I visited a maker of teaching kits who sells to schools from a catalogue. He wants a two-wheel self-balancing robot car that pupils screw together themselves and then program. It replaces nothing in his range. He expects 3,000 a year. It is a middle-priced kit: cost matters, but it mustn't feel like a throwaway.

What he asks for:

- Assembly with hand tools and no soldering by the pupils. The works should stay visible when it is finished.
- Built, it goes into a storage bay 280 mm wide, 100 mm deep and 140 mm high. It weighs no more than 1 kg with batteries.
- It balances with 0.5 kg on top, and recovers from a push that leans it 10 degrees.
- At least 0.8 m/s on a flat floor, unloaded and at nominal battery voltage, and 15 mm of ground clearance for cable covers.
- Two hours of driving on one charge, at about 9 W.
- It notices a wall 2 m ahead, and takes commands from a phone.
- One switch stops both wheels.

It lives indoors on dry classroom floors and will fall over many times in a lesson, forwards and backwards. Falls must not cut a lead or throw out a battery.

Two things are fixed by what the schools own. Batteries are protected 18650 cells, 18.5 mm across and 65 to 70 mm long depending on the brand; they come out by hand and are charged in the schools' own chargers. The controller keeps the Uno R3 format (68.6 x 53.3 mm, with its standard holes and sockets), so that a classroom board can serve as a spare.

The maker is a sheet-cutting and kit-packing shop with a small assembly bench. He will pay for one plastics mould for this product, not more. What his shop can't make he buys in to drawing.

# The design

**What the wheels have to do**

I take 0.9 kg for the car and 0.5 kg on top, so 1.4 kg, or 6.9 N on each tyre. To stay under a body that leans 10 degrees, the car must accelerate at g tan 10° = 1.7 m/s². That takes 1.4 x 1.7 = 2.4 N at the floor, or 0.04 N m per wheel on a 34 mm radius. Bringing the body back upright takes more, so I want about three times that. The floor sets the ceiling: 6.9 N x 34 mm is 0.23 N m per wheel even at a friction coefficient of 1.

A 12 V, 320 rpm gearmotor with a 30:1 spur gearbox and a Hall encoder gives 0.14 N m rated and 0.54 N m peak, so a free wheel slips before the motor stalls. Steppers would avoid gear play, but a common 42 mm one, 40 mm long, weighs about 280 g against 148 g. Two would take the car to about 1.16 kg, over the limit.

Speed settles the battery. Three cells in series give 11.1 V, so 296 rpm, and on a 68 mm wheel 1.05 m/s. Two cells give 7.4 V, 197 rpm and 0.70 m/s, which is too slow. Three 2.6 Ah cells hold 28.9 Wh, or 3.2 hours at 9 W.

**Getting it under 140 mm**

The output shaft sits 7 mm off the gearbox axis. I turn it downward, so the 37 mm gearbox clears the floor by 22.5 mm; the other way up it would clear by 8.5. The lowest point is then the motor bracket, at 19 mm.

The motors lie in line, back to back, with 68.6 mm between their rotor tails. Three cells side by side fit there in a holder 62 mm wide, hung under the lower deck. A third tier for the cells would add the holder's 19 mm to a car that is already 125 mm over its highest wires, and miss the 140. The cells run fore and aft, and their 77 mm holder sets the decks' depth of 78.

Above the lower deck come the controller on 10 mm standoffs, the shield plugged into it, and an upper deck on 45 mm standoffs. That leaves 4.9 mm over the battery jack, the tallest thing soldered to the shield.

**Decks, brackets and wheels**

Moulded decks would use up the one mould, and the works should show. Laser-cut clear acrylic answers both. The lower deck is 170 x 78 x 4 mm. Each tyre pushes up 114 mm from the middle, so the moment there is at most 6.9 x 114 = 787 N mm. Through the sensor plate's slot the section is 74.6 x 4 mm, which gives 4 MPa. A 3 mm sheet would also hold, but would bend 2.4 times as far and tilt both wheels with it. The upper deck can be 3 mm: 4.9 N in the middle of a 132 mm span is 162 N mm, and 61.6 mm of width is left beside its two slots, so 1.8 MPa.

Each motor hangs in an angle of 2 mm steel, laser-cut and folded once. It is symmetrical, so one part serves both sides. At the foot's outer holes 33.2 mm of steel is left. If the deck gave no help, 6.9 N at 36.5 mm would make 11 MPa there. The nuts carry toothed washers, because acrylic relaxes under a screw.

Under the lower deck's front and rear edges sits a bumper, a straight bar of 4 mm ABS sheet with an ear at each end. The tall standoffs' lower screws hold it. ABS takes blows that would crack acrylic, and a flat part needs no mould: the maker mills it or buys it in to drawing. One shape serves both ends, and it passes round the holder and the leads.

The wheels are stock model-car wheels with a 12 mm hexagon hub. A turned brass coupling joins hub and shaft. The wheel has no bearing of its own: at the shaft's circlip groove, 5.16 mm across, 6.9 N at 21.1 mm gives 11 MPa. Hardened steel bears over 200 MPa in fatigue, so it is easy about that even with the groove's notch; wear of the gearbox's bronze bush is to be tested.

**Cells that hang upside down**

An ordinary open holder would leave each cell to its end spring alone when hung open side down. So this is where the one mould goes. It is an ABS holder with four catches under each cell, 17.2 mm apart on an 18.5 mm cell. I estimate 15 N to pull a cell out, against a weight of 0.46 N. That withstands a shock of 32 times its weight; a fall's shock must be measured before the mould is cut, and the catches deepened if it is higher. Conical springs take up the difference in length: at 1.8 N/mm and 10 mm free, a 69 mm cell leaves 3.3 mm and gets 12 N, and a 65 mm cell gets 5 N. A 70 mm cell leaves 2.3 mm, of which wire and eyelet head fill 1.2. Stamped, nickel-plated brass links and tags join the cells.

**Leads and electronics**

The left gearmotor is the right one turned half round, so their encoder sockets face front and rear. The lower deck therefore has two diagonally opposite windows, 18 x 10 mm, which pass both the 13.9 mm motor plugs and the 9 mm battery plug. The left motor lead runs under the controller. The battery leads lie in grooves in the holder's back and leave sideways, inside the deck's outline, where a fall forwards or backwards doesn't land on them.

The shield carries two bridges that chop at 2.4 A, the inertial sensor and the Bluetooth radio. A resettable fuse holds 2 A and trips from 3.5 A, below the cells' own 7 A cut-out. The slide switch cuts the supply to both bridges.

For the wall at 2 m I use an ultrasonic module rated to 4 m; common triangulating infrared rangers of this size stop near 0.8 m. It sits behind a smoked acrylic plate tabbed into both decks. Its jumpers rise through a slot in the upper deck, which lets pupils re-plug them, and their loops set the overall height.

**Order of building**

The boards come in ready soldered; the maker solders the battery leads to their tags and rivets the holder. The pupil fits the short standoffs to the lower deck, then the bare brackets, while a straight socket still reaches their nuts. The gearmotors slide in from the middle, so they go in before the holder. Couplings, holder, tall standoffs with the bumpers, boards, sensor plate and upper deck follow, then the wheels. The cells snap in last, the middle one first. A flat battery should need no tools, and a wheel comes off with one screw.

**Check against the brief**

- Storage bay: met, 254 x 96 x 125 mm upright, over tyres, bumpers and wire loops. Switched off, it leans on the bay's wall and reaches 127 mm at most.
- Mass: about 900 g by estimate, of which 870 g is pieces, bumpers included, and the rest leads and small parts on the boards; to be weighed.
- Ground clearance: met, 19 mm.
- Speed: met unloaded, 1.05 m/s at 11.1 V. At 0.8 m/s only 0.25 m/s is left for catching a lean, so the firmware, still to be written, must hold cruising speed to 0.8 m/s, and to less as the cells run down.
- 0.5 kg on top: met for strength: the lower deck's 4 MPa, even trebled at the slot's corners, is far below the 70 MPa or so at which acrylic breaks. Balance and the 10 degree push are to be tested. The load sits ahead of the jumper slot, some 12 mm forward of the axle, so the car will stand leaning back a few degrees.
- Two hours at 9 W: 3.2 hours by calculation; to be tested. That is for 2.6 Ah cells; two hours need 1.62 Ah, so the schools must be asked what theirs hold.
- Wall at 2 m: to be tested. The eyes are 84 mm up, so a forward lean of 2.4 degrees already points the beam's centre at the floor at that distance.
- Phone control: provided by a Bluetooth Low Energy radio, because iPhones don't support the serial link of the older Bluetooth modules. An app for Android phones and iPhones has yet to be written and tested.
- One stop switch: met in function. Full cells give 12.6 V and up to 5 A, too much for a 12 V slide switch, so this one is rated for 28 V DC and 6 A. Its contacts are to be tested.
- Cells and controller format: met, for cells from 65 to 70 mm and for an ordinary Uno R3. The left motor lead loops across the USB socket, and must be rerouted if the programming cable can't pass. Pulling the cells out by hand is to be tested.
- Hand tools, no soldering by pupils, visible works, one mould: met.
- Falls: to be tested. Without bumpers, the holder's edge and the ultrasonic eyes would reach the floor within a degree of each other, at about 75 degrees of lean. Only 1.8 mm of acrylic lies ahead of the sensor plate's slots. Cracked acrylic cuts fingers, and that holder carries the cells. The bumpers reach 48 mm from the axle, below the sensor's view, and meet the floor first, at 67 degrees. The holder then stays 3 mm off the floor and the eyes 8 mm.
- Cost: not costed. Parts and mould must be priced for 3,000 a year before release.

Two more trade-offs are mine. The spur gearboxes have a degree or two of play by estimate, so the car will shuffle a little when standing. And if both wheels are held for long, the fuse opens and the car falls. One held wheel draws only 2.2 A from full cells, which that fuse may pass while 28 W heats a 4 W motor, so each motor has a resettable fuse of its own on the shield, between bridge and plug. It holds 0.75 A, above the 0.6 A of the rated torque, and trips from 1.5 A. A motor held at part power can stay below that, so the firmware must also cut both drives when an encoder stands still for two seconds at more than a third of full power. Pupils can overwrite that, so the hazard stays open until each motor has a thermal cut-out. The price is that the car also falls when only one wheel is held.

design.py (build123d, millimetres) builds the pieces and their assembly, and ends with product, the parts list, where each made piece names the folder of its shop programs. Its other words: bodies: what moves as one, the first standing still; joins: how the copies of a body hold; joints: a tree, each at 0 in the pose drawn; holds_by: the pair that keeps a setting, or hand, or load; stops: copies that meet at the end of a range; couples: gears, screws, belts and cables; rolls: how it runs on the floor; cables: drawn only; order: each copy with the way it comes from, and how far; show: about six seconds of the product at work; along: threaded on before the wire is fixed; in_place: wound, tied or threaded where it sits; yearly: how many are made in a year; spec: the ratings, loads, sizes and flows of such a product; drives: what moves each axis; tools: tool points with their payload; balances: it walks, flies, swims or balances. Part 1 of 2:

FILE: design.py
"""Two-wheel self-balancing robot car: two gearmotors and a battery under a clear deck, the boards above it."""

from functools import cache
from math import acos, atan2, cos, degrees, dist, pi, radians, sin, sqrt, tan

from build123d import *


# Wheels: the stock model-car wheel, bought with its tyre on
TYRE_D, TYRE_W, TRACK = 68, 26, 228
TREAD_PITCHES, TREAD_DEPTH, TREAD_CROWN, SIPE_W = 24, 1, 0.5, 0.9
TYRE_WALL, BEAD_W, BEAD_STRETCH = 1.7, 2, 0.9  # the beads grip with 0.5 N m, the floor with 0.2 at most
RIM_D, RIM_BORE, RIM_LIP, FLANGE_T = 52.5, 46, 2, 1.5
BEAD_SEAT_D, BEAD_RIB_T = 49, 1.2
SPOKES, SPOKE_W, RIB_T, RIB_END = 10, 3.2, 1.1, -7
SPOKE_BACK, SPOKE_FACE = 9, 11.8  # from the wheel's middle plane
HUB_D, HUB_HEX, HUB_SOCKET, HUB_FLOOR, HUB_RECESS_D = 16.5, 12, 4.5, 2.5, 11.5  # 12 mm hexagon hub of model cars
INSERT_W, INSERT_BORE = 15, 47.5
COUPLING_X, COUPLING_L, COUPLING_D, COUPLING_HEX_L, COUPLING_BORE_L, SET_SCREW_AT = 97.5, 18, 11, 6, 11.5, 6
WHEEL_ANGLE = {"left": -20, "right": 90}  # of the shaft's flat

# Gearmotor GM37-520, along z from the gearbox face, the output shaft below the axis
MOTOR_X, GEARBOX_D, GEARBOX_L, CAN_D, CAN_L, CAP_L = 87.5, 37, 22, 33, 19.2, 3.3
SHAFT_OFFSET, SHAFT_D, SHAFT_FLAT, SHAFT_L, FLAT_L, BOSS_D, BOSS_L = 7, 6, 5.5, 21, 11, 12, 6
FACE_PCD, FACE_SCREWS = 31, 6
ENCODER_D, ENCODER_T, ENCODER_GAP, DISC_D, DISC_T, ROTOR_SHAFT_D, ROTOR_TAIL = 32, 1.2, 0.5, 14, 3, 2, 53.2
SLEEVE_T, FRONT_T, BACK_T, CAN_T, PIN_D, RUN = 0.5, 5, 3, 0.8, 2, 0.04
STAGES = [(0.4, 12, 36), (0.4, 12, 40), (0.5, 12, 36)]  # module, pinion, wheel: 30:1
GEAR_LEVELS, GEAR_W, GEAR_SHIFT, BACKLASH, SECOND_PIN_ANGLE = (-18.7, -15, -11.3), 3.2, 0.3, 0.05, 60
POST_ANGLES, POST_R, MOTOR_SCREW_R = (66, 186, 326), 15.3, 8.5
ROTOR_D, STACK_L, MAGNET_L, AIR_GAP, COMMUTATOR_D = 23, 8, 12, 0.4, 5.5

# Motor bracket
BRACKET_T, BRACKET_W, BRACKET_RISE, BRACKET_DROP, BRACKET_FOOT, BRACKET_BEND_R, BRACKET_CORNER = 2, 40, 23.5, 22, 44, 1.5, 3
BOSS_HOLE_D, FOOT_HOLES, FOOT_HOLE_PITCH = 12.4, (10, 34.5), 30  # the foot's holes lie inward of the gearbox face

# Decks, standoffs and sensor plate
DECK_T, LOWER_L, LOWER_W, LOWER_CORNER = 4, 170, 78, 6
UPPER_T, UPPER_L, UPPER_W, UPPER_CORNER = 3, 142, LOWER_W, 8
WINDOW_L, WINDOW_W, WINDOW_X, WINDOW_Y, WINDOW_CORNER = 18, 10, 52.5, 28, 1
JUMPER_SLOT_L, JUMPER_SLOT_W, JUMPER_SLOT_Y = 40, 13, 21
STANDOFF_HEX, TALL_L, SHORT_L, TALL_X, TALL_Y, TALL_THREAD_L, TALL_DRILL_L = 4.7, 45, 10, 66, 29, 7, 9
PLATE_W, PLATE_T, PLATE_Y, TAB_W, TAB_PLAY = 50, 3, -37, 10, 0.4
PIN_WINDOW_W, PIN_WINDOW_H, PLATE_PLAY = 10.4, 3.2, 0.4
M3_CLEAR, M3_SINK_D, M4_CLEAR, M16_CLEAR = 3.4, 5.6, 4.3, 2.2  # countersink for the head of DIN 965
LOW_HEAD_D, LOW_HEAD_H = 6, 0.8  # ultra-low M3 head
WASHER_D, WASHER_T, WASHER_TEETH = 6.2, 0.4, 8  # the toothed washer that is captive on a K-nut
BUMPER_T, BUMPER_REACH, BUMPER_IN, BUMPER_EAR_W, BUMPER_CORNER = 4, 48, 39.5, 9, 3  # its bar's outer and inner edge, from the axle: it meets the floor at 67 degrees of lean, the holder would at 75

# Ultrasonic module HC-SR04
SENSOR_L, SENSOR_W, SENSOR_T, SENSOR_HOLES, SENSOR_Z = 46, 20.5, 1.2, (42.5, 17.5), 15.5
EYE_D, EYE_L, EYE_PITCH, EYE_MOUTH_D, EYE_CONE_D = 16, 12, 26, 12.5, 7
CRYSTAL_L, CRYSTAL_W, CRYSTAL_Y, SENSOR_PIN_Y = 11, 4.6, -7.3, 8.2
SENSOR_PIN_BACK = 4  # the stock right-angle header at 2.54 pitch

# Battery holder for three 18650 cells, hanging from z = 0
HOLDER_W, HOLDER_L, HOLDER_H, HOLDER_BACK_R, HOLDER_CORNER, HOLDER_EDGE = 62, 77, 19, 2, 5.5, 0.8
CELL_D, CELL_L, CELL_PITCH, CELL_DROP = 18.5, 69, 20, 11.5  # protected 18650 cells; a bay takes any from 65 to 70.5 long, flat top or button
HOLDER_FLOOR, HOLDER_SIDE, HOLDER_END, HOLDER_DRAFT = 2, 1.4, 1.8, 0.6
DIVIDER_T, DIVIDER_L, SADDLE_H, SADDLE_PITCH = 1.3, 62, 6, 36
CATCH_GAP, CATCH_W, CATCH_LAND, CATCH_END, CATCH_LEAD = 17.2, 6, 0.5, -17, 20  # four catches close under each cell
CATCH_Y = {-1: 10, 0: 24.5, 1: 10}  # by bay, fore and aft of the middle
SHUT_OFF = 3.5  # degrees of lean on a catch's window, where the mould's halves shut on each other
END_WINDOW_W, END_WINDOW_L, NOTCH_W, NOTCH_X = 5, 2.4, 2.4, (-12, -8, 12)
SPRING_ENDS = [(-1, -1), (0, 1), (1, -1)]  # bay, and front or rear
ROOT_R, HEAD_POCKET_D, HEAD_POCKET_DEPTH = 0.5, 6.8, 1.1
RING_D, RING_DEPTH, END_SLOT_W, END_SLOT_H, EYELET_D, STAR_D = 9, 0.4, 1.6, 8, 3, 6.5
GROOVE_W, GROOVE_DEPTH, GROOVE_ANGLE, GROOVE_EXIT_Y, LEAD_BEND_R = 1.6, 1.3, 60, 31, 4
GRIP_X, GRIP_L, GRIP_SQUEEZE = 28, 2, 0.2  # a bar across each groove presses the lead against the deck
STRIP_T, STRIP_W, TAG_TAIL, TAG_HOLE_D, EYELET_HEAD_D, EYELET_HEAD_T = 0.4, 7, 10.2, 1, 5.8, 0.5
TAG_LEAN = 0.8  # degrees: a tag lies on the drafted wall and on the edge of the floor's window
STUD_PEG = 0.8  # how far the middle plus contact stands in the front wall's hole
SPRING_WIRE, SPRING_EYE_R, SPRING_R, SPRING_STEP, SPRING_COILS, SPRING_FREE = 0.7, 1.9, 3.3, 0.75, 2.25, 10  # conical, 1.8 N/mm: 5 N on a 65 cell, 12 N on a 69

# Boards; the controller has the Uno R3 outline, holes and socket rows, measured from its power corner
PCB_T, PITCH, UNO_X, UNO_W, SHIELD_RISE = 1.6, 2.54, 39, 53.34, 17.5
UNO_OUTLINE = [(0, 0), (66.04, 0), (66.04, 2.54), (68.58, 5.08), (68.58, 37.85), (66.04, 40.39), (66.04, 51.82), (64.52, 53.34), (0, 53.34)]
UNO_HOLES, UNO_HOLE_D = [(13.97, 2.54), (15.24, 50.8), (66.04, 7.62), (66.04, 35.56)], 3.2
UNO_ROWS = {"high": (10, 18.8, 50.8), "low": (8, 45.72, 50.8), "power": (8, 27.94, 2.54), "analog": (6, 50.8, 2.54)}  # ways, first pin
SHIELD_LEFT, SHIELD_RIGHT, SHIELD_CORNER = -31, 40, 2
SOCKET_H, SOCKET_DEPTH, SQUARE_PIN, PIN_GRIP, TAIL_L, JUMPER_L = 8.5, 6, 0.64, 0.02, 3, 14
JACK_L, JACK_AXIS, UNO_JACK, SHIELD_JACK = 13.7, 6.5, (29, 19), (30, 18.5)  # 5.5 x 2.1 jack, placed by its rear pin
JACK_PINS = [(0, 0, 90), (6, 0, 90), (3, 4.7, 0)]
PH_WAYS, PH_PITCH, PH_L, PH_H, PH_MOUTH, PH_PLUG_OUT = 6, 2, 13.9, 4.8, 6.25, 2.3  # the outline of JST PH
MOTOR_SOCKETS, ENCODER_SOCKET_X = {"left": (34.5, -11.5), "right": (34.5, 3.5)}, 10
BUTTON_AT, BUTTON_PINS = (30.5, -23.6), [(-2.25, 0, 1), (2.25, 0, 1), (-3.5, 2.5, 1.3), (3.5, 2.5, 1.3)]
RADIO_X, RADIO_ROWS, RADIO_WAYS, RADIO_PITCH, RADIO_SOCKET_H, RADIO_NOSE, RADIO_TAIL = -19.5, 22, 10, 2, 4.3, 19.5, 12  # XBee socket
PORT_AT, PORT_WAYS = (-29, -18.5), 4
SWITCH_AT, SWITCH_PITCH, SWITCH_HOLE_D, SWITCH_THROW = (20.3, 21.5), 4.7, 1.5, 2.5

# Leads
WIRE_D, JUMPER_WIRE_D, WRAP_T, WRAP_PITCH, WRAP_GAP = 1.3, 1.1, 0.4, 8, 1.5

# What follows from the sizes
AXLE_Z = TYRE_D / 2
MOTOR_Z = AXLE_Z + SHAFT_OFFSET
DECK_Z = MOTOR_Z + BRACKET_RISE
DECK_TOP = DECK_Z + DECK_T
UPPER_Z = DECK_TOP + TALL_L
UNO_Z = DECK_TOP + SHORT_L
SHIELD_Z = UNO_Z + SHIELD_RISE
HUB_SEAT = COUPLING_X + COUPLING_L - TRACK / 2
CAN_END = -GEARBOX_L - CAN_L
ENCODER_Z = CAN_END - CAP_L - ENCODER_GAP - ENCODER_T
STACK_Z = -GEARBOX_L - CAN_L / 2 + 1
SIDE_WALL_H = HOLDER_H - HOLDER_CORNER
WALL_Y = HOLDER_L / 2 - HOLDER_END + (CELL_DROP - HOLDER_FLOOR) * tan(radians(HOLDER_DRAFT))  # an end wall's inner face, at the contacts
SPRING_L = 2 * (WALL_Y - STRIP_T) - EYELET_HEAD_T - CELL_L
WINDOW_IN_Y = WALL_Y - END_WINDOW_L
LEAD_Y = WALL_Y - STRIP_T - WIRE_D / 2  # where a lead lies on its tag
WRAP_D = 3 * WIRE_D + 2 * WRAP_T
LOW, HIGH = (Align.CENTER, Align.CENTER, Align.MIN), (Align.CENTER, Align.CENTER, Align.MAX)


def polar(r, angle, about=(0, 0)):
    return about[0] + r * cos(radians(angle)), about[1] + r * sin(radians(angle))


def bearing(a, b):
    return degrees(atan2(b[1] - a[1], b[0] - a[0]))


def row(ways, pitch):
    return [(k - (ways - 1) / 2) * pitch for k in range(ways)]


def on_uno(x, y):
    """The controller lies with its USB and power end to the right."""
    return UNO_X - x, UNO_W / 2 - y


TALL_PLACES = [(x, y) for x in (-TALL_X, TALL_X) for y in (-TALL_Y, TALL_Y)]
SHORT_PLACES = [on_uno(*p) for p in UNO_HOLES]
BOLT_PLACES = [(s * (MOTOR_X - x), y) for s in (-1, 1) for x in FOOT_HOLES for y in row(2, FOOT_HOLE_PITCH)]
HOLDER_PLACES = [(-CELL_PITCH, 0), (CELL_PITCH, 0)]
WINDOW_PLACES = [(-WINDOW_X, -WINDOW_Y), (WINDOW_X, WINDOW_Y)]
FACE_PLACES = [polar(FACE_PCD / 2, k * 360 / FACE_SCREWS) for k in range(FACE_SCREWS)]
SENSOR_PLACES = [(x, y) for x in row(2, SENSOR_HOLES[0]) for y in row(2, SENSOR_HOLES[1])]
ROW_PINS = {name: [on_uno(x + k * PITCH, y) for k in range(ways)] for name, (ways, x, y) in UNO_ROWS.items()}
ROW_MIDDLES = {name: ((pins[0][0] + pins[-1][0]) / 2, pins[0][1]) for name, pins in ROW_PINS.items()}
JUMPER_PINS = ROW_PINS["analog"][1::-1] + ROW_PINS["power"][5:3:-1]  # A1, A0, GND, 5 V

# The gear train's axes: rotor, first gear, second gear, output
CENTRES = [module * (pinion + wheel) / 2 for module, pinion, wheel in STAGES]
ROTOR_AT, OUTPUT_AT = (0, 0), (0, -SHAFT_OFFSET)
SECOND_AT = polar(CENTRES[2], SECOND_PIN_ANGLE, OUTPUT_AT)
SPAN = dist(ROTOR_AT, SECOND_AT)
FIRST_AT = polar(CENTRES[0], bearing(ROTOR_AT, SECOND_AT) + degrees(acos((CENTRES[0] ** 2 + SPAN**2 - CENTRES[1] ** 2) / (2 * CENTRES[0] * SPAN))))
GEAR_AXES = [ROTOR_AT, FIRST_AT, SECOND_AT, OUTPUT_AT]


def half_section(*points):
    """A closed outline of (radius, height), to be revolved about z."""
    with BuildSketch(Plane.XZ) as section:
        Polygon(*points, align=None)
    return section.sketch


def hexagon(flats, z=0):
    with BuildSketch(Plane.XY.offset(z)) as section:
        RegularPolygon(flats / 2, 6, major_radius=False)
    return section.sketch


# ---------------------------------------------------------------- frame


def make_lower_deck():
    with BuildPart() as deck:
        with BuildSketch():
            RectangleRounded(LOWER_L, LOWER_W, LOWER_CORNER)
            with Locations(*WINDOW_PLACES):
                RectangleRounded(WINDOW_L, WINDOW_W, WINDOW_CORNER, mode=Mode.SUBTRACT)
            with Locations((0, PLATE_Y + PLATE_T / 2)):
                Rectangle(TAB_W + TAB_PLAY, PLATE_T + TAB_PLAY, mode=Mode.SUBTRACT)
            with Locations(*TALL_PLACES, *SHORT_PLACES, *BOLT_PLACES, *HOLDER_PLACES):
                Circle(M3_CLEAR / 2, mode=Mode.SUBTRACT)
        extrude(amount=DECK_T)
    return deck.part


def make_upper_deck():
    with BuildPart() as deck:
        with BuildSketch():
            RectangleRounded(UPPER_L, UPPER_W, UPPER_CORNER)
            with Locations((0, JUMPER_SLOT_Y)):
                RectangleRounded(JUMPER_SLOT_L, JUMPER_SLOT_W, WINDOW_CORNER, mode=Mode.SUBTRACT)
            with Locations((0, PLATE_Y + PLATE_T / 2)):
                Rectangle(TAB_W + TAB_PLAY, PLATE_T + TAB_PLAY, mode=Mode.SUBTRACT)
            with Locations(*TALL_PLACES):
                Circle(M3_CLEAR / 2, mode=Mode.SUBTRACT)
        extrude(amount=UPPER_T)
    return deck.part


PLATE_H = TALL_L - TAB_PLAY


def make_sensor_plate():
    """It stands on y = 0, with a tab into each deck. The ultrasonic module lies against its back and looks through it."""
    with BuildPart() as plate:
        with BuildSketch():
            Rectangle(PLATE_W, PLATE_H, align=(Align.CENTER, Align.MIN))
            with Locations((0, TAB_PLAY - DECK_T)):
                Rectangle(TAB_W, DECK_T + PLATE_H + UPPER_T - TAB_PLAY, align=(Align.CENTER, Align.MIN))
            with Locations(*[(x, SENSOR_Z) for x in row(2, EYE_PITCH)]):
                Circle((EYE_D + PLATE_PLAY) / 2, mode=Mode.SUBTRACT)
            with Locations((0, SENSOR_Z + CRYSTAL_Y)):
                SlotOverall(CRYSTAL_L + PLATE_PLAY, CRYSTAL_W + PLATE_PLAY, mode=Mode.SUBTRACT)
            with Locations((0, SENSOR_Z + SENSOR_PIN_Y)):
                RectangleRounded(PIN_WINDOW_W, PIN_WINDOW_H, WINDOW_CORNER, mode=Mode.SUBTRACT)
            with Locations(*[(x, SENSOR_Z + y) for x, y in SENSOR_PLACES]):
                Circle(M16_CLEAR / 2, mode=Mode.SUBTRACT)
        extrude(amount=PLATE_T)
    return plate.part


STANDOFF_CHAMFER_D, HEX_CHAMFER = 4.5, 30


def chamfered_bar(face_d, flats, start, end):
    """What the lathe leaves of a hexagon bar's corners."""
    rise = (flats - face_d / 2) * tan(radians(HEX_CHAMFER))
    return half_section((0, start), (face_d / 2, start), (flats, start + rise), (flats, end - rise), (face_d / 2, end), (0, end))


def make_tall_standoff():
    with BuildPart() as standoff:
        extrude(hexagon(STANDOFF_HEX), TALL_L)
        revolve(chamfered_bar(STANDOFF_CHAMFER_D, STANDOFF_HEX, 0, TALL_L), Axis.Z, mode=Mode.INTERSECT)
        with Locations(Pos(Z=TALL_L), Rot(X=180)):
            Hole(3 / 2, TALL_THREAD_L)
            Hole(2.5 / 2, TALL_DRILL_L)
    return standoff.part


def make_board_standoff():
    with BuildPart() as standoff:
        extrude(hexagon(STANDOFF_HEX), SHORT_L)
        revolve(chamfered_bar(STANDOFF_CHAMFER_D, STANDOFF_HEX, 0, SHORT_L), Axis.Z, mode=Mode.INTERSECT)
        Hole(3 / 2)
    return standoff.part


def make_bumper():
    """The front one; the rear one is the same, turned half round. Its ears lie under the tall standoffs, clear of the windows."""
    with BuildPart() as bumper:
        with BuildSketch() as outline:
            with Locations((0, -BUMPER_REACH)):
                Rectangle(2 * TALL_X + BUMPER_EAR_W, BUMPER_REACH - TALL_Y + BUMPER_EAR_W / 2, align=(Align.CENTER, Align.MIN))
            with Locations((0, -BUMPER_IN)):
                Rectangle(2 * TALL_X - BUMPER_EAR_W, BUMPER_IN, align=(Align.CENTER, Align.MIN), mode=Mode.SUBTRACT)
            fillet(outline.vertices(), BUMPER_CORNER)
            with Locations((-TALL_X, -TALL_Y), (TALL_X, -TALL_Y)):
                Circle(M3_CLEAR / 2, mode=Mode.SUBTRACT)
        extrude(amount=BUMPER_T)
    return bumper.part


def make_motor_bracket():
    """In the gearmotor's frame: the flange lies on the gearbox face, the foot reaches back over the motor."""
    foot_end, knee = BRACKET_T - BRACKET_FOOT, BRACKET_RISE - BRACKET_T
    with BuildPart() as bracket:
        with BuildSketch(Plane.YZ) as angle:
            Polygon((-BRACKET_DROP, 0), (knee, 0), (knee, foot_end), (BRACKET_RISE, foot_end), (BRACKET_RISE, BRACKET_T), (-BRACKET_DROP, BRACKET_T), align=None)
            fillet(angle.vertices().sort_by_distance((knee, 0))[0], BRACKET_BEND_R)
            fillet(angle.vertices().sort_by_distance((BRACKET_RISE, BRACKET_T))[0], BRACKET_BEND_R + BRACKET_T)
        extrude(amount=BRACKET_W / 2, both=True)
        fillet(bracket.edges().filter_by(Axis.Y).group_by(Axis.Z)[0], BRACKET_CORNER)
        with BuildSketch():
            with Locations((0, BRACKET_W / 2 - BRACKET_DROP)):
                Rectangle(BRACKET_W, BRACKET_W / 2, align=(Align.CENTER, Align.MAX))
                Circle(BRACKET_W / 2, mode=Mode.SUBTRACT)
            with Locations(OUTPUT_AT):
                Circle(BOSS_HOLE_D / 2)
        extrude(amount=BRACKET_T, mode=Mode.SUBTRACT)
        with Locations(*[(x, y, BRACKET_T) for x, y in FACE_PLACES]):
            CounterSinkHole(M3_CLEAR / 2, M3_SINK_D / 2, BRACKET_T, 90)
        with Locations(*[Pos(x, BRACKET_RISE, -z) * Rot(X=-90) for x in row(2, FOOT_HOLE_PITCH) for z in FOOT_HOLES]):
            Hole(M3_CLEAR / 2, BRACKET_T)
    return bracket.part


# ---------------------------------------------------------------- wheels

COUPLING_CHAMFER, COUPLING_FACE_D, COUPLING_DRILL_D, DRILL_POINT = 0.4, 11.5, 5.8, tan(radians(31))


def make_coupling():
    """Reamed for the 6 mm shaft, two M4 set screws across, M4 in the hexagon's end.
    The 2.5 mm wall holds a set screw against 3 kN; a stall puts 0.4 kN on the one at the flat."""
    neck, c = COUPLING_L - COUPLING_HEX_L, COUPLING_CHAMFER
    with BuildPart() as coupling:
        extrude(hexagon(HUB_HEX, neck), COUPLING_HEX_L)
        revolve(chamfered_bar(COUPLING_FACE_D, HUB_HEX, neck - HUB_HEX, COUPLING_L), Axis.Z, mode=Mode.INTERSECT)
        Cylinder(COUPLING_D / 2, neck, align=LOW)
        chamfer(coupling.edges().group_by(Axis.Z)[0], c)
        reamed, drilled, floor = SHAFT_D / 2, COUPLING_DRILL_D / 2, COUPLING_BORE_L + 0.6
        revolve(half_section((0, 0), (reamed + c, 0), (reamed, c), (reamed, COUPLING_BORE_L), (drilled, COUPLING_BORE_L), (drilled, floor), (2, floor + (drilled - 2) * DRILL_POINT), (2, COUPLING_L), (0, COUPLING_L)), Axis.Z, mode=Mode.SUBTRACT)
        with Locations(Pos(Z=SET_SCREW_AT) * Rot(Y=90)):
            Hole(4 / 2)
    return coupling.part


BEAD_OUT = TYRE_W / 2 - FLANGE_T
BEAD_IN = BEAD_OUT - BEAD_W
HUB_PLAY, RIM_DRAFT = 0.15, 0.7


def make_rim():
    """About the wheel's middle plane, the outer side up."""
    half, flange, seat, bore, hub = TYRE_W / 2, RIM_D / 2, BEAD_SEAT_D / 2, RIM_BORE / 2, HUB_D / 2
    slope, lean = tan(radians(RIM_DRAFT)), 0.1  # draft along the axle, and on the flanges that the slides form
    waist, hub_end, rib_in = bore - (SPOKE_BACK + half - RIM_LIP) * slope, HUB_SEAT - HUB_SOCKET, BEAD_IN - BEAD_RIB_T
    outside = [(seat, rib_in - lean), (flange - 0.5, rib_in), (flange - 0.5, BEAD_IN - 2 * lean), (seat, BEAD_IN - lean), (seat, BEAD_OUT), (flange, BEAD_OUT + lean), (flange, half - 0.4), (flange - 0.4, half), (bore + RIM_LIP, half)]
    with BuildPart() as rib:
        with BuildSketch(Plane.XZ):
            with BuildLine():
                Polyline((seat - 1, RIB_END), (seat - 1, SPOKE_BACK), (hub - 1, SPOKE_BACK), (hub - 1, hub_end + 1), (hub + 1, hub_end + 1), (14, 2.5))
                ThreePointArc((14, 2.5), (18, 2.6), (20.5, -0.5))
                Polyline((20.5, -0.5), (bore - 0.9, RIB_END), (seat - 1, RIB_END))
            make_face()
        extrude(amount=RIB_T, both=True)
        with BuildSketch(Plane.YZ):
            Polygon((-RIB_T / 2, -half), (RIB_T / 2, -half), (RIB_T / 2 + TYRE_W * slope, half), (-RIB_T / 2 - TYRE_W * slope, half), align=None)
        extrude(amount=flange, mode=Mode.INTERSECT)
        with BuildSketch(Plane.YZ.offset(hub - 1)):
            Polygon((-SPOKE_W / 2, SPOKE_BACK), (SPOKE_W / 2, SPOKE_BACK), (SPOKE_W / 2 - 0.1, SPOKE_FACE - 1.4), (0.8, SPOKE_FACE - 0.8), (-0.8, SPOKE_FACE - 0.8), (0.1 - SPOKE_W / 2, SPOKE_FACE - 1.4), align=None)
        extrude(amount=seat - hub)
    with BuildPart() as rim:
        revolve(half_section(*outside, (bore, half - RIM_LIP), (waist, SPOKE_BACK), (bore, RIM_LIP - half), *[(r, -z) for r, z in outside[::-1]]), Axis.Z)
        revolve(half_section((0, hub_end), (hub - (SPOKE_BACK - hub_end) * slope, hub_end), (hub, SPOKE_BACK), (hub - 0.1, SPOKE_FACE - 0.5), (hub - 0.6, SPOKE_FACE), (0, SPOKE_FACE)), Axis.Z)
        with PolarLocations(0, SPOKES):
            add(rib.part)
        extrude(hexagon(HUB_HEX + HUB_PLAY, HUB_SEAT), -HUB_SOCKET, taper=-RIM_DRAFT, mode=Mode.SUBTRACT)
        loft([hexagon(HUB_HEX + HUB_PLAY, hub_end + 0.5), hexagon(HUB_HEX + 1, hub_end)], mode=Mode.SUBTRACT)
        floor = HUB_SEAT + HUB_FLOOR
        revolve(half_section((0, HUB_SEAT), (M4_CLEAR / 2, HUB_SEAT), (M4_CLEAR / 2, floor), (HUB_RECESS_D / 2, floor), (HUB_RECESS_D / 2 + 0.3, SPOKE_FACE), (0, SPOKE_FACE)), Axis.Z, mode=Mode.SUBTRACT)
    return rim.part


# Tread blocks as (across, round), about the middle of one pitch; the other half of the pitch is this half turned round
CENTRE_BLOCK = [(-4.3, 2.8), (-5.9, 0.4), (-4.7, -3.8), (1.7, -3.8), (1.2, -0.6), (-2.8, -0.6)]
CENTRE_SIPE = [(-4.4, 0.3), (-3.7, -2.2), (0.5, -2.2)]
SHOULDER_LAG = -3.4
SHOULDER_BLOCK = [(-14, 3.7), (-7.6, 3.7), (-6.1, -1.4), (-7.4, -3.7), (-14, -3.7), (-14, -0.6), (-10.4, -0.6), (-10.4, 0.6), (-14, 0.6)]
SHOULDER_SIPE = [(-11.4, 2.2), (-8.7, 2.2), (-7.7, -1.5), (-8.2, -2.2), (-11.4, -2.2)]
SHOULDER_Z, SIDEWALL_R = 9.5, 30.3


def tread_block(outline, sipe):
    """One block's outline with its sipe, standing over the tread."""
    with BuildSketch(Plane((TYRE_D / 2 + 1, 0, 0), (0, 0, -1), (1, 0, 0))) as block:
        Polygon(*outline, align=None)
        with BuildLine():
            Polyline(*sipe)
            offset(amount=SIPE_W / 2, kind=Kind.INTERSECTION)
        make_face(mode=Mode.SUBTRACT)
    return block.sketch


def tyre_section(depth, inner):
    """Half of the section from the crown, depth under the tread, round the shoulder to the inner points; then mirrored."""
    crown, half = TYRE_D / 2 - depth, TYRE_W / 2
    edge, side = (crown - TREAD_CROWN, SHOULDER_Z), (SIDEWALL_R - depth / 2, half - 0.2 * bool(depth))
    with BuildSketch(Plane.XZ) as section:
        with BuildLine():
            top = ThreePointArc((edge[0], -edge[1]), (crown, 0), edge)
            shoulder = TangentArc(edge, side, tangent=top % 1)
            wall = Polyline(side, *inner)
            mirror([shoulder, *wall.edges()], Plane.XZ)
            Line(inner[-1], (inner[-1][0], -inner[-1][1]))
        make_face()
    return section.sketch


@cache
def make_tyre():
    """One pitch of carcass and tread, repeated round."""
    half, lip, bead, lining = TYRE_W / 2, RIM_D / 2 + 0.1, BEAD_SEAT_D / 2 - BEAD_STRETCH, TYRE_D / 2 - TREAD_DEPTH - TYRE_WALL
    inner = [(lip + 0.5, half - 0.2), (lip, half - 0.7), (lip, BEAD_OUT), (bead, BEAD_OUT), (bead, BEAD_IN), (lip, BEAD_IN), (lip + 1.2, half - 2.2), (lining - 1.6, half - 2.2), (lining - 0.3, SHOULDER_Z - 0.6), (lining, 4)]
    step = 360 / TREAD_PITCHES
    with BuildPart() as blocks:
        for outline, sipe, lag in (CENTRE_BLOCK, CENTRE_SIPE, 0), (SHOULDER_BLOCK, SHOULDER_SIPE, SHOULDER_LAG):
            block = extrude(tread_block(outline, sipe), -8, mode=Mode.PRIVATE)
            for turn in (0, step) if lag else (0,):
                with Locations(*[Rot(X=over) * Rot(Z=degrees(lag / (TYRE_D / 2)) + turn) for over in (0, 180)]):
                    add(block)
    with BuildPart() as pitch:
        revolve(tyre_section(0, [(SIDEWALL_R - 0.9, half - 0.6), (lining, SHOULDER_Z + 0.8), (lining + 0.8, SHOULDER_Z - 2)]).rotate(Axis.Z, -step / 2), Axis.Z, step)
        add(blocks.part, mode=Mode.INTERSECT)
        revolve(tyre_section(TREAD_DEPTH, inner).rotate(Axis.Z, -step / 2), Axis.Z, step)
    skin = [face for face in pitch.faces() if abs(abs(bearing((0, 0), tuple(face.center()))) - step / 2) > 1e-4]
    with BuildPart() as tyre:
        add(Solid(Shell([face.rotate(Axis.Z, k * step) for k in range(TREAD_PITCHES) for face in skin])))
    return tyre.part


INSERT_D = TYRE_D - 2 * (TREAD_DEPTH + TYRE_WALL) - 0.6


def make_tyre_insert():
    with BuildPart() as insert:
        Cylinder(INSERT_D / 2, INSERT_W)
        Hole(INSERT_BORE / 2)
    return insert.part


# ---------------------------------------------------------------- battery holder


GROOVE_FROM = (-CELL_PITCH, -LEAD_Y)
GROOVE_KNEE = (GROOVE_FROM[0] + (GROOVE_EXIT_Y + LEAD_Y) / tan(radians(GROOVE_ANGLE)), GROOVE_EXIT_Y)
LEAD_STARTS = [(GROOVE_FROM, GROOVE_ANGLE), ((CELL_PITCH, LEAD_Y), 0)]  # black and red: over its tag, and the way it sets off
CATCH_Z = -CELL_DROP - sqrt(CELL_D**2 - CATCH_GAP**2) / 2  # where a catch's tip meets the cell
CATCHES = [(bay, side, y) for bay, reach in CATCH_Y.items() for side in (-1, 1) for y in (-reach, reach)]


def groove_outline():
    """Both leads lie in the holder's back and leave it sideways, inside the deck's outline, where no fall lands on them"""
    out = HOLDER_W / 2 + 1
    with BuildSketch() as groove:
        with BuildLine():
            FilletPolyline(GROOVE_FROM, GROOVE_KNEE, (out, GROOVE_EXIT_Y), radius=LEAD_BEND_R)
            offset(amount=GROOVE_W / 2)
        make_face()
        with Locations((CELL_PITCH, LEAD_Y)):
            Rectangle(out - CELL_PITCH, GROOVE_W, align=(Align.MIN, Align.CENTER))
    return groove.sketch


def floor_openings():
    """A window under each contact, the notches between the rear ones, and a slot for each lead to bend in."""
    with BuildSketch() as openings:
        with Locations(*[(x, end * (WINDOW_IN_Y + END_WINDOW_L / 2 - 0.15)) for x in row(3, CELL_PITCH) for end in (-1, 1)]):
            Rectangle(END_WINDOW_W, END_WINDOW_L)
        with Locations(*[(x, WINDOW_IN_Y + END_WINDOW_L / 2 - 0.15) for x in NOTCH_X]):
            Rectangle(NOTCH_W, END_WINDOW_L)
        for start, angle in LEAD_STARTS:
            with Locations(polar(LEAD_BEND_R / 2 + 0.5, angle, start)):
                SlotCenterToCenter(LEAD_BEND_R - 1, GROOVE_W, rotation=angle)
    return openings.sketch


def wall_face(bay, side):
    """How far the side wall or divider beside a cell lies from its axis, at the wall's edge."""
    lean = tan(radians(HOLDER_DRAFT))
    if bay == side:
        return HOLDER_W / 2 - HOLDER_SIDE - CELL_PITCH - HOLDER_FLOOR * lean
    return (CELL_PITCH - DIVIDER_T) / 2 + (SIDE_WALL_H - HOLDER_FLOOR) * lean


def catch(bay, side, y):
    """A barb on a wall's edge: the wall springs aside by 0.65 as the cell passes, and holds it with some 15 N"""
    face, tip, foot = wall_face(bay, side), CATCH_GAP / 2, CATCH_Z - CATCH_LAND
    back = face + HOLDER_SIDE if bay == side else CELL_PITCH - face
    nose = tip + (foot - CATCH_END) * tan(radians(CATCH_LEAD))
    with BuildPart() as barb:
        with BuildSketch(Plane.XZ.offset(-y)):
            Polygon(*[(bay * CELL_PITCH + side * u, z) for u, z in ((face, -SIDE_WALL_H), (tip, CATCH_Z), (tip, foot), (nose, CATCH_END), (nose + 0.6, CATCH_END), (back, -SIDE_WALL_H))], align=None)
        extrude(amount=CATCH_W / 2, both=True)
    return barb.part


def catch_window(bay, side, y):
    """The wedge of steel that forms a catch through the floor"""
    face = wall_face(bay, side)
    with BuildPart() as window:
        for z, back in (CATCH_Z, SHUT_OFF), (-SIDE_WALL_H, 0), (0, HOLDER_DRAFT):  # its back lies on steel below the wall's edge, on the wall above it
            flare = (z - CATCH_Z) * tan(radians(SHUT_OFF))
            near, far = CATCH_GAP / 2 - 1 - flare, face + (z + SIDE_WALL_H) * tan(radians(back))
            with BuildSketch(Plane.XY.offset(z)):
                with Locations((bay * CELL_PITCH + side * (near + far) / 2, y)):
                    Rectangle(far - near, CATCH_W + 0.4 + 2 * flare)
        loft(ruled=True)
    return window.part


def make_battery_holder():
    lean, half = SIDE_WALL_H * tan(radians(HOLDER_DRAFT)), HOLDER_W / 2
    with BuildPart() as holder:
        with BuildSketch(Plane.XZ):
            with BuildLine() as end:
                Polyline((-half, -SIDE_WALL_H), (lean - half, 0), (half - lean, 0), (half, -SIDE_WALL_H))
                RadiusArc((half, -SIDE_WALL_H), (half - HOLDER_CORNER, -HOLDER_H), HOLDER_CORNER + 0.2)
                Line((half - HOLDER_CORNER, -HOLDER_H), (HOLDER_CORNER - half, -HOLDER_H))
                RadiusArc((HOLDER_CORNER - half, -HOLDER_H), (-half, -SIDE_WALL_H), HOLDER_CORNER + 0.2)
            make_face()
        extrude(amount=HOLDER_L / 2, both=True)
        fillet(holder.edges().filter_by(Axis.Y).group_by(Axis.Z)[-1], HOLDER_BACK_R)
        fillet([e for f in holder.faces().filter_by(Axis.Y) for e in f.edges()], HOLDER_EDGE)
        with BuildSketch(Plane.XY.offset(-HOLDER_FLOOR)):
            Rectangle(HOLDER_W - 2 * HOLDER_SIDE - 2 * lean, HOLDER_L - 2 * HOLDER_END)
        bays = extrude(amount=-HOLDER_H, taper=-HOLDER_DRAFT, mode=Mode.PRIVATE)
        add(bays.fillet(ROOT_R, bays.faces().sort_by(Axis.Z)[-1].edges()), mode=Mode.SUBTRACT)
        with BuildSketch(Plane.XY.offset(-SIDE_WALL_H)):  # the side walls are low, for the fingers
            Rectangle(HOLDER_W + 2, HOLDER_L - 2 * HOLDER_END + 2 * (SIDE_WALL_H - HOLDER_FLOOR) * tan(radians(HOLDER_DRAFT)))
        extrude(amount=-HOLDER_H, taper=-HOLDER_DRAFT, mode=Mode.SUBTRACT)
        with BuildSketch(Plane.XY.offset(-HOLDER_FLOOR)):  # dividers and saddles
            with GridLocations(CELL_PITCH, 0, 2, 1):
                Rectangle(DIVIDER_T, DIVIDER_L)
        extrude(amount=HOLDER_FLOOR - SIDE_WALL_H, taper=HOLDER_DRAFT)
        with BuildSketch(Plane.XY.offset(-HOLDER_FLOOR)):
            with GridLocations(CELL_PITCH, SADDLE_PITCH, 2, 2):
                Rectangle(CELL_PITCH * 0.7, DIVIDER_T)
        extrude(amount=-SADDLE_H, taper=HOLDER_DRAFT)
        floor = holder.faces().filter_by(Plane.XY).filter_by_position(Axis.Z, -HOLDER_FLOOR - 0.01, 0.01 - HOLDER_FLOOR)[0]
        fillet([edge for root in floor.inner_wires() for edge in root.edges()], ROOT_R)
        with Locations(*[Pos(x, 0, -CELL_DROP) * Rot(X=90) for x in row(3, CELL_PITCH)]):
            Cylinder(CELL_D / 2, CELL_L, mode=Mode.SUBTRACT)
        add([catch_window(*at) for at in CATCHES], mode=Mode.SUBTRACT)
        add([catch(*at) for at in CATCHES])
        with Locations(*[Pos(x, s * HOLDER_L / 2, -CELL_DROP) * Rot(X=-90 * s) for x in row(3, CELL_PITCH) for s in (-1, 1)]):
            CounterBoreHole(EYELET_D / 2 + 0.05, RING_D / 2, RING_DEPTH, HOLDER_END + 1)
        with BuildSketch(Plane.XZ):
            with Locations(*[(x, -CELL_DROP) for x in row(2, CELL_PITCH)]):
                SlotOverall(END_SLOT_H, END_SLOT_W, rotation=90)
        slots = extrude(amount=HOLDER_L, both=True, mode=Mode.PRIVATE)
        add(slots - Box(HOLDER_W, CELL_L, 2 * HOLDER_H, mode=Mode.PRIVATE), mode=Mode.SUBTRACT)
        grooves = extrude(groove_outline(), -GROOVE_DEPTH, mode=Mode.PRIVATE)
        add(grooves - Pos(GRIP_X, 0, GRIP_SQUEEZE - WIRE_D) * Box(GRIP_L, HOLDER_L, GROOVE_DEPTH, align=HIGH, mode=Mode.PRIVATE), mode=Mode.SUBTRACT)
        extrude(floor_openings(), -HOLDER_FLOOR - ROOT_R, mode=Mode.SUBTRACT)
        for places, face, way in (HOLDER_PLACES, -HOLDER_FLOOR, 1), (SHORT_PLACES, 0, -1):  # its own screws' heads lie under the floor, the standoffs' in its back
            with BuildSketch(Plane.XY.offset(face)):
                with Locations(*places):
                    Circle(HEAD_POCKET_D / 2)
            extrude(amount=way * HEAD_POCKET_DEPTH, taper=2, mode=Mode.SUBTRACT)
        with Locations(*HOLDER_PLACES):
            Hole(M3_CLEAR / 2, HOLDER_FLOOR)
    return holder.part


EYELET_HOLE_D, TAG_TAIL_W = EYELET_D + 0.1, 2.2


def make_cell_link():
    """Joins one cell's plus to the next one's spring"""
    with BuildPart() as link:
        with BuildSketch():
            SlotCenterToCenter(CELL_PITCH, STRIP_W)
            with GridLocations(CELL_PITCH, 0, 2, 1):
                Circle(EYELET_HOLE_D / 2, mode=Mode.SUBTRACT)
        extrude(amount=STRIP_T)
    return link.part


def make_solder_tag():
    """Takes a lead at each end of the pack, soldered on before it is riveted.
    Its tail reaches into the floor's window, so that no cell's end meets the lead or its joint"""
    with BuildPart() as tag:
        with BuildSketch():
            Circle(STRIP_W / 2)
            SlotCenterPoint((TAG_TAIL / 2, 0), (TAG_TAIL, 0), TAG_TAIL_W)
            Circle(EYELET_HOLE_D / 2, mode=Mode.SUBTRACT)
            with Locations((TAG_TAIL, 0)):
                Circle(TAG_HOLE_D / 2, mode=Mode.SUBTRACT)
        extrude(amount=STRIP_T)
    return tag.part


def make_contact_spring():
    """Conical, as fitted. Its eye lies under the eyelet's head, and its coils nest, down to that head"""
    eye, lead_out, seat, low = 2 / 3, 0.5, 0.6, SPRING_WIRE / 2  # turns
    stretches = [(eye, SPRING_EYE_R, low), (lead_out, SPRING_R, low), (SPRING_COILS, SPRING_R + SPRING_COILS * SPRING_STEP, SPRING_L - low), (seat, SPRING_R + (SPRING_COILS + seat) * SPRING_STEP, SPRING_L - low)]
    points, (turn, r, z) = [(SPRING_EYE_R, 0, low)], (0, SPRING_EYE_R, low)
    for turns, to_r, to_z in stretches:
        count = round(turns * 12)
        points += [(*polar(r + (to_r - r) * k / count, 360 * (turn + turns * k / count)), z + (to_z - z) * k / count) for k in range(1, count + 1)]
        turn, r, z = turn + turns, to_r, to_z
    with BuildPart() as spring:
        with BuildLine():
            path = Spline(*points)
        with BuildSketch(Plane(path @ 0, z_dir=path % 0)):
            Circle(SPRING_WIRE / 2)
        sweep(path=path, is_frenet=True)
    return spring.part


EYELET_GRIP = STRIP_T + HOLDER_L / 2 - RING_DEPTH - WALL_Y


def make_eyelet(grip):
    """Its head on z = 0, its tube split into a star outside the wall."""
    with BuildPart() as eyelet:
        Cylinder(EYELET_HEAD_D / 2, EYELET_HEAD_T, align=LOW)
        Cylinder(EYELET_D / 2, grip + 0.4, align=HIGH)
        with BuildSketch(Plane.XY.offset(-grip)):
            with PolarLocations(STAR_D / 4 + 0.4, 6):
                SlotOverall(STAR_D / 2 - 0.8, 1.4)
        extrude(amount=-0.4)
        Hole(EYELET_D / 2 - 0.4)
    return eyelet.part


def make_contact_stud():
    """Its hollow shank passes the link and stands in the wall, so that the link can't turn on its one eyelet"""
    with BuildPart() as stud:
        Cylinder(EYELET_HEAD_D / 2, EYELET_HEAD_T, align=LOW)
        Cylinder(EYELET_D / 2, STRIP_T + STUD_PEG, align=HIGH)
        Cylinder(EYELET_D / 2 - 0.4, STRIP_T + STUD_PEG, align=HIGH, mode=Mode.SUBTRACT)
    return stud.part


def make_cell():
    with BuildPart() as cell:
        Cylinder(CELL_D / 2, CELL_L - 1.2, align=LOW)
        fillet(cell.edges().filter_by(GeomType.CIRCLE), 0.5)
        Cylinder(3.3, CELL_L, align=LOW)
    return cell.part


# ---------------------------------------------------------------- gearmotor (bought)

PLATE_R = GEARBOX_D / 2 - SLEEVE_T
GEAR_ROOM = (BACK_T - GEARBOX_L, -FRONT_T)
POST_PLACES = [polar(POST_R, a) for a in POST_ANGLES]
MOTOR_SCREW_PLACES = [(x, 0) for x in row(2, 2 * MOTOR_SCREW_R)]
BUSH_D, JOURNAL_D, NOSE_D, ROTOR_BUSH_D, CLIP_T, TAB_R = 8.5, 3, 7, 5, 0.6, 13


def toothed(stage, wheel, z, phase):
    """The involute outline of a stage's pinion or wheel, with a tooth (pinion) or a gap (wheel) at the angle phase."""
    module, teeth, shift = STAGES[stage][0], STAGES[stage][1 + wheel], -GEAR_SHIFT if wheel else GEAR_SHIFT
    pitch, pressure = module * teeth / 2, radians(20)
    base, tip, root = pitch * cos(pressure), pitch + module * (1 + shift), pitch - module * (1.25 - shift)
    thick = (module * (pi / 2 + 2 * shift * tan(pressure)) - BACKLASH / 2) / (2 * pitch) + tan(pressure) - pressure
    half = lambda r: degrees(thick - (tan(a := acos(min(base / r, 1))) - a))
    start = max(base, root + 0.05)
    flank = [start, (2 * start + tip) / 3, tip]
    with BuildLine() as tooth:
        up, down = ([polar(r, s * half(r)) for r in flank] for s in (-1, 1))
        ThreePointArc(*up)
        Line(up[-1], down[-1])
        ThreePointArc(*down)
        Polyline(down[0], polar(root, half(start)), polar(root, 360 / teeth - half(start)), polar(start, 360 / teeth - half(start)))
    with BuildSketch(Plane.XY.offset(z)) as outline:
        add(Face(Wire([edge.rotate(Axis.Z, phase + (k + wheel / 2) * 360 / teeth) for k in range(teeth) for edge in tooth.edges()])))
    return outline.sketch


def pinion_of(stage, z):
    return toothed(stage, False, z, bearing(GEAR_AXES[stage], GEAR_AXES[stage + 1]))


def wheel_of(stage):
    return toothed(stage, True, GEAR_LEVELS[stage], bearing(GEAR_AXES[stage + 1], GEAR_AXES[stage]))


def make_gearbox_front():
    with BuildPart() as plate:
        Cylinder(PLATE_R, FRONT_T, align=HIGH)
        with Locations(*[(x, y, -FRONT_T) for x, y in POST_PLACES]):
            Cylinder(2, GEAR_ROOM[1] - GEAR_ROOM[0], align=HIGH)
        with Locations(OUTPUT_AT):
            Cylinder(BOSS_D / 2, BOSS_L, align=LOW)
            chamfer(plate.edges().group_by(Axis.Z)[-1], 0.4)
            Hole(BUSH_D / 2)
        with Locations(*FACE_PLACES):
            Hole(3 / 2, FRONT_T - 1)
        with Locations(*[(x, y, -FRONT_T) for x, y in (FIRST_AT, SECOND_AT)]):
            Cylinder(PIN_D / 2, 2, align=LOW, mode=Mode.SUBTRACT)
        with Locations(*[(x, y, GEAR_ROOM[0]) for x, y in POST_PLACES]):
            Cylinder(1, 6, align=LOW, mode=Mode.SUBTRACT)
    return plate.part


def make_gearbox_back():
    with BuildPart() as plate:
        with Locations((0, 0, -GEARBOX_L)):
            Cylinder(PLATE_R, BACK_T, align=LOW)
        Hole(NOSE_D / 2)
        with Locations(*[(x, y, GEAR_ROOM[0]) for x, y in (FIRST_AT, SECOND_AT)]):
            Hole(PIN_D / 2, 2)
        with Locations((*OUTPUT_AT, GEAR_ROOM[0])):
            Hole(JOURNAL_D / 2, 2.5)
        with Locations(*[Pos(x, y, -GEARBOX_L) * Rot(X=180) for x, y in POST_PLACES], *[(x, y, GEAR_ROOM[0]) for x, y in MOTOR_SCREW_PLACES]):
            CounterSinkHole(1, 1.9, BACK_T, 90)
    return plate.part


def make_gearbox_screw(length):
    with BuildPart() as screw:
        revolve(half_section((0, 0), (1.9, 0), (1, -0.9), (1, -length), (0, -length)), Axis.Z)
    return screw.part


def make_gearbox_sleeve():
    with BuildPart() as sleeve:
        Cylinder(GEARBOX_D / 2, GEARBOX_L, align=HIGH)
        chamfer(sleeve.edges().filter_by(GeomType.CIRCLE), 0.3)
        Hole(PLATE_R)
    return sleeve.part


def make_bush(outside, bore, length):
    with BuildPart() as bush:
        Cylinder(outside / 2, length, align=LOW)
        Hole(bore / 2)
    return bush.part


def make_gear_pin():
    with BuildPart() as pin:
        with Locations((0, 0, GEAR_ROOM[0] - 2)):
            Cylinder(PIN_D / 2, GEAR_ROOM[1] - GEAR_ROOM[0] + 4, align=LOW)
    return pin.part


def make_compound_gear(stage):
    """The wheel of one stage and the pinion of the next, on a sleeve that runs on a fixed pin."""
    with BuildPart() as gear:
        extrude(wheel_of(stage), GEAR_W)
        extrude(pinion_of(stage + 1, GEAR_LEVELS[stage] + GEAR_W), GEAR_LEVELS[stage + 1] - GEAR_LEVELS[stage] + 0.3)
        with Locations((0, 0, GEAR_ROOM[0] + 0.1)):
            Cylinder(PIN_D / 2 + 0.6, GEAR_ROOM[1] - GEAR_ROOM[0] - 0.2, align=LOW)
        Hole((PIN_D + RUN) / 2, GEARBOX_L)
    return gear.part


def make_output_gear():
    with BuildPart() as gear:
        extrude(wheel_of(2), GEAR_W)
        with Locations((0, 0, GEAR_LEVELS[2])):
            Cylinder(BUSH_D / 2, -FRONT_T - 0.1 - GEAR_LEVELS[2], align=LOW)
        Hole((SHAFT_D - RUN) / 2)
    return gear.part


def make_output_shaft():
    r, journal, groove = (SHAFT_D - RUN) / 2, (JOURNAL_D - RUN) / 2, BOSS_L - CLIP_T
    with BuildPart() as shaft:
        revolve(half_section((0, GEAR_ROOM[0] - 2.3), (journal, GEAR_ROOM[0] - 2.3), (journal, GEAR_LEVELS[2]), (r, GEAR_LEVELS[2]), (r, groove), (r - 0.4, groove), (r - 0.4, BOSS_L), (r, BOSS_L), (r, SHAFT_L - 0.4), (r - 0.4, SHAFT_L), (0, SHAFT_L)), Axis.Z)
        with Locations((SHAFT_FLAT - r, 0, SHAFT_L)):
            Box(SHAFT_D, SHAFT_D, FLAT_L, align=(Align.MIN, Align.CENTER, Align.MAX), mode=Mode.SUBTRACT)
    return shaft.part


def make_shaft_circlip():
    with BuildPart() as clip:
        with BuildSketch(Plane.XY.offset(BOSS_L - CLIP_T)):
            Circle(BUSH_D / 2 - 0.3)
            Circle((SHAFT_D - RUN) / 2 - 0.4, mode=Mode.SUBTRACT)
            Rectangle(BUSH_D, 2, align=(Align.MIN, Align.CENTER), mode=Mode.SUBTRACT)
        extrude(amount=CLIP_T)
    return clip.part


def make_motor_can():
    r, face = CAN_D / 2, -GEARBOX_L
    with BuildPart() as can:
        revolve(half_section((ROTOR_BUSH_D / 2, face + 2), (NOSE_D / 2, face + 2), (NOSE_D / 2, face), (r - 1, face), (r, face - 1), (r, CAN_END), (r - CAN_T, CAN_END), (r - CAN_T, face - 1.3), (r - 1.3, face - CAN_T), (ROTOR_BUSH_D / 2, face - CAN_T)), Axis.Z)
        with Locations(*[(x, y, face) for x, y in MOTOR_SCREW_PLACES]):
            Hole(1, CAN_T)
        with Locations((0, 0, CAN_END)), PolarLocations(r, 4, 45):  # notches for the end cap's lugs
            Box(2 * CAN_T + 0.4, 2, 1.2, align=LOW, mode=Mode.SUBTRACT)
    return can.part


def make_stator_magnet():
    low, high = STACK_Z - MAGNET_L / 2, STACK_Z + MAGNET_L / 2
    with BuildPart() as magnet:
        revolve(half_section((ROTOR_D / 2 + AIR_GAP, low), (CAN_D / 2 - CAN_T, low), (CAN_D / 2 - CAN_T, high), (ROTOR_D / 2 + AIR_GAP, high)), Axis.Z, 130)
    return magnet.part


BRUSH_Z, BRUSH_SIDE, CAP_FLOOR = CAN_END + 0.2, 2, 1.8


def make_end_cap():
    r, back = CAN_D / 2, CAN_END - CAP_L
    with BuildPart() as cap:
        revolve(half_section((ROTOR_BUSH_D / 2, back - ENCODER_GAP), (5, back - ENCODER_GAP), (5, back), (r - 0.5, back), (r, back + 0.5), (r, CAN_END), (r - CAN_T, CAN_END), (r - CAN_T, CAN_END + 1.5), (r - 2, CAN_END + 1.5), (r - 2, back + CAP_FLOOR), (ROTOR_BUSH_D / 2, back + CAP_FLOOR)), Axis.Z)
        with Locations((0, 0, CAN_END)), PolarLocations(r - CAN_T / 2 - 0.2, 4, 45):
            Box(CAN_T + 0.2, 1.9, 1.1, align=LOW)
        with GridLocations(0, 2 * TAB_R, 1, 2):
            Box(2.5, 0.5, 2 * ROTOR_TAIL, mode=Mode.SUBTRACT)
    return cap.part


def make_brush():
    """A carbon block on a bronze leaf, whose tab carries the encoder board."""
    face = COMMUTATOR_D / 2 + 0.02
    with BuildPart() as brush:
        with BuildSketch(Plane.XY.offset(BRUSH_Z - BRUSH_SIDE / 2)):
            with Locations((face + 1.5, 0)):
                Rectangle(3, BRUSH_SIDE)
            Polygon((face + 2.7, 0), (face + 3, 0), (face + 3, 7), (1.25, TAB_R + 0.25), (1, TAB_R), (face + 2.7, 6.9), align=None)
        extrude(amount=BRUSH_SIDE)
        with Locations((0, TAB_R, ENCODER_Z - 3)):
            Box(2.5, 0.5, BRUSH_Z + BRUSH_SIDE / 2 - ENCODER_Z + 3, align=LOW)
        with Locations((0, TAB_R, ENCODER_Z)):  # its solder
            Cone(0.6, 2, 2, align=HIGH)
    return brush.part


def make_rotor_shaft():
    with BuildPart() as shaft:
        with Locations((0, 0, -ROTOR_TAIL)):
            Cylinder((ROTOR_SHAFT_D - RUN) / 2, ROTOR_TAIL + GEAR_LEVELS[0] + GEAR_W, align=LOW)
    return shaft.part


POLES, POLE_W, COIL_T = 3, 3, 2

def make_rotor_core():
    with BuildPart() as core:
        with BuildSketch(Plane.XY.offset(STACK_Z)):
            Circle(ROTOR_D / 2)
            Circle(ROTOR_D / 2 - 1.5, mode=Mode.SUBTRACT)
            with PolarLocations(ROTOR_D / 2 - 1, POLES, 60):
                Rectangle(3, 2.5, mode=Mode.SUBTRACT)
            with PolarLocations(ROTOR_D / 4, POLES):
                Rectangle(ROTOR_D / 2 - 1, POLE_W)
            Circle(3)
            Circle((ROTOR_SHAFT_D - RUN) / 2, mode=Mode.SUBTRACT)
        extrude(amount=STACK_L / 2, both=True)
    return core.part


def make_rotor_coil():
    with BuildPart() as coil:
        with BuildSketch(Plane.YZ.offset(3.2)):
            with Locations((0, STACK_Z)):
                RectangleRounded(POLE_W + 2 * COIL_T + 2, STACK_L + 2 * COIL_T, COIL_T)
                Rectangle(POLE_W, STACK_L, mode=Mode.SUBTRACT)
        extrude(amount=5.5)
    return coil.part


def make_commutator():
    low = CAN_END - CAP_L + CAP_FLOOR + 0.1
    with BuildPart() as commutator:
        with Locations((0, 0, low)):
            Cylinder(COMMUTATOR_D / 2, STACK_Z - STACK_L / 2 - low, align=LOW)
            with PolarLocations(COMMUTATOR_D / 2, POLES, 30):
                Box(1, 0.3, STACK_L / 2, align=LOW, mode=Mode.SUBTRACT)
        Hole((ROTOR_SHAFT_D - RUN) / 2, ROTOR_TAIL)
    return commutator.part


def make_pinion():
    with BuildPart() as pinion:
        extrude(pinion_of(0, GEAR_LEVELS[0] - 1.2), GEAR_W + 1.2)
        Hole((ROTOR_SHAFT_D - RUN) / 2, ROTOR_TAIL)
    return pinion.part


DISC_Z = ENCODER_Z - 2.2


def make_encoder_disc():
    with BuildPart() as disc:
        with Locations((0, 0, DISC_Z)):
            Cylinder(DISC_D / 2, DISC_T, align=HIGH)
            Cylinder(2.5, 1.5, align=LOW)
        Hole((ROTOR_SHAFT_D - RUN) / 2, ROTOR_TAIL)
    return disc.part


def make_encoder_board():
    with BuildPart() as board:
        with BuildSketch(Plane.XY.offset(ENCODER_Z)):
            Circle(ENCODER_D / 2)
            Circle(3, mode=Mode.SUBTRACT)
            with GridLocations(0, 2 * TAB_R, 1, 2):
                Rectangle(2.5, 0.5, mode=Mode.SUBTRACT)
            with Locations(*[(ENCODER_SOCKET_X, y) for y in row(PH_WAYS, PH_PITCH)]):
                Circle(0.375, mode=Mode.SUBTRACT)
        extrude(amount=ENCODER_T)
    return board.part


def make_hall_sensor():
    with BuildPart() as sensor:
        with Locations((DISC_D / 2 + 1.3, 0, DISC_Z)):
            Box(1.5, 4, DISC_T, align=HIGH)
            with GridLocations(0, PITCH / 2, 1, 3):
                Box(0.4, 0.4, ENCODER_Z - DISC_Z, align=LOW)
    return sensor.part


# ---------------------------------------------------------------- boards and their plugs

HEADER_HOLE_D, PH_HOLE_D, RADIO_HOLE_D, JACK_SLOT = 1, 0.75, 0.8, (3, 1)
ALL_ROW_PINS = [p for pins in ROW_PINS.values() for p in pins]
RADIO_PINS = [(RADIO_X + x, y) for y in row(2, RADIO_ROWS) for x in row(RADIO_WAYS, RADIO_PITCH)]
SWITCH_PINS = [(SWITCH_AT[0] + x, SWITCH_AT[1]) for x in row(3, SWITCH_PITCH)]
PORT_PINS = [(PORT_AT[0], PORT_AT[1] + y) for y in row(PORT_WAYS, PITCH)]


def jack_slots(at):
    return [Pos(at[0] + x, at[1] + y) * Rot(Z=turn) for x, y, turn in JACK_PINS]


def make_controller():
    with BuildPart() as board:
        with BuildSketch():
            Polygon(*[on_uno(*p) for p in UNO_OUTLINE], align=None)
            with Locations(*SHORT_PLACES):
                Circle(UNO_HOLE_D / 2, mode=Mode.SUBTRACT)
            with Locations(*ALL_ROW_PINS):
                Circle(HEADER_HOLE_D / 2, mode=Mode.SUBTRACT)
            with Locations(*jack_slots(UNO_JACK)):
                SlotOverall(*JACK_SLOT, mode=Mode.SUBTRACT)
        extrude(amount=PCB_T)
    return board.part


def make_shield():
    with BuildPart() as board:
        with BuildSketch():
            with Locations(((SHIELD_LEFT + SHIELD_RIGHT) / 2, 0)):
                RectangleRounded(SHIELD_RIGHT - SHIELD_LEFT, UNO_W, SHIELD_CORNER)
            with Locations(*ALL_ROW_PINS, *PORT_PINS):
                Circle(HEADER_HOLE_D / 2, mode=Mode.SUBTRACT)
            with Locations(*RADIO_PINS):
                Circle(RADIO_HOLE_D / 2, mode=Mode.SUBTRACT)
            with Locations(*[(x, y + v) for x, y in MOTOR_SOCKETS.values() for v in row(PH_WAYS, PH_PITCH)]):
                Circle(PH_HOLE_D / 2, mode=Mode.SUBTRACT)
            with Locations(*SWITCH_PINS):
                Circle(SWITCH_HOLE_D / 2, mode=Mode.SUBTRACT)
            with Locations(*jack_slots(SHIELD_JACK)):
                SlotOverall(*JACK_SLOT, mode=Mode.SUBTRACT)
            for x, y, d in BUTTON_PINS:
                with Locations((BUTTON_AT[0] + x, BUTTON_AT[1] + y)):
                    Circle(d / 2, mode=Mode.SUBTRACT)
        extrude(amount=PCB_T)
    return board.part


STACKING_L = SHIELD_RISE - SOCKET_H + SOCKET_DEPTH


def make_socket(ways, tail, pitch=PITCH, height=SOCKET_H, pin=SQUARE_PIN, depth=SOCKET_DEPTH):
    """A row of sockets standing on z = 0, along x."""
    with BuildPart() as socket:
        Box(ways * pitch, pitch, height, align=LOW)
        with GridLocations(pitch, 0, ways, 1):
            Box(pin, pin, tail, align=HIGH)
            with Locations((0, 0, height)):
                Box(pin - PIN_GRIP, pin - PIN_GRIP, depth, align=HIGH, mode=Mode.SUBTRACT)
                Box(pitch / 2, pitch / 2, 0.4, align=HIGH, mode=Mode.SUBTRACT)
    return socket.part


def make_pin_header():
    with BuildPart() as header:
        Box(PITCH, PORT_WAYS * PITCH, PITCH, align=LOW)
        with Locations((0, 0, -TAIL_L)), GridLocations(0, PITCH, 1, PORT_WAYS):
            Box(SQUARE_PIN, SQUARE_PIN, TAIL_L + SOCKET_H, align=LOW)
    return header.part


BARREL_D, BARREL_L, BARREL_PIN_D = 5.5, 9.5, 2.1  # 5.5 x 2.1 barrel connector
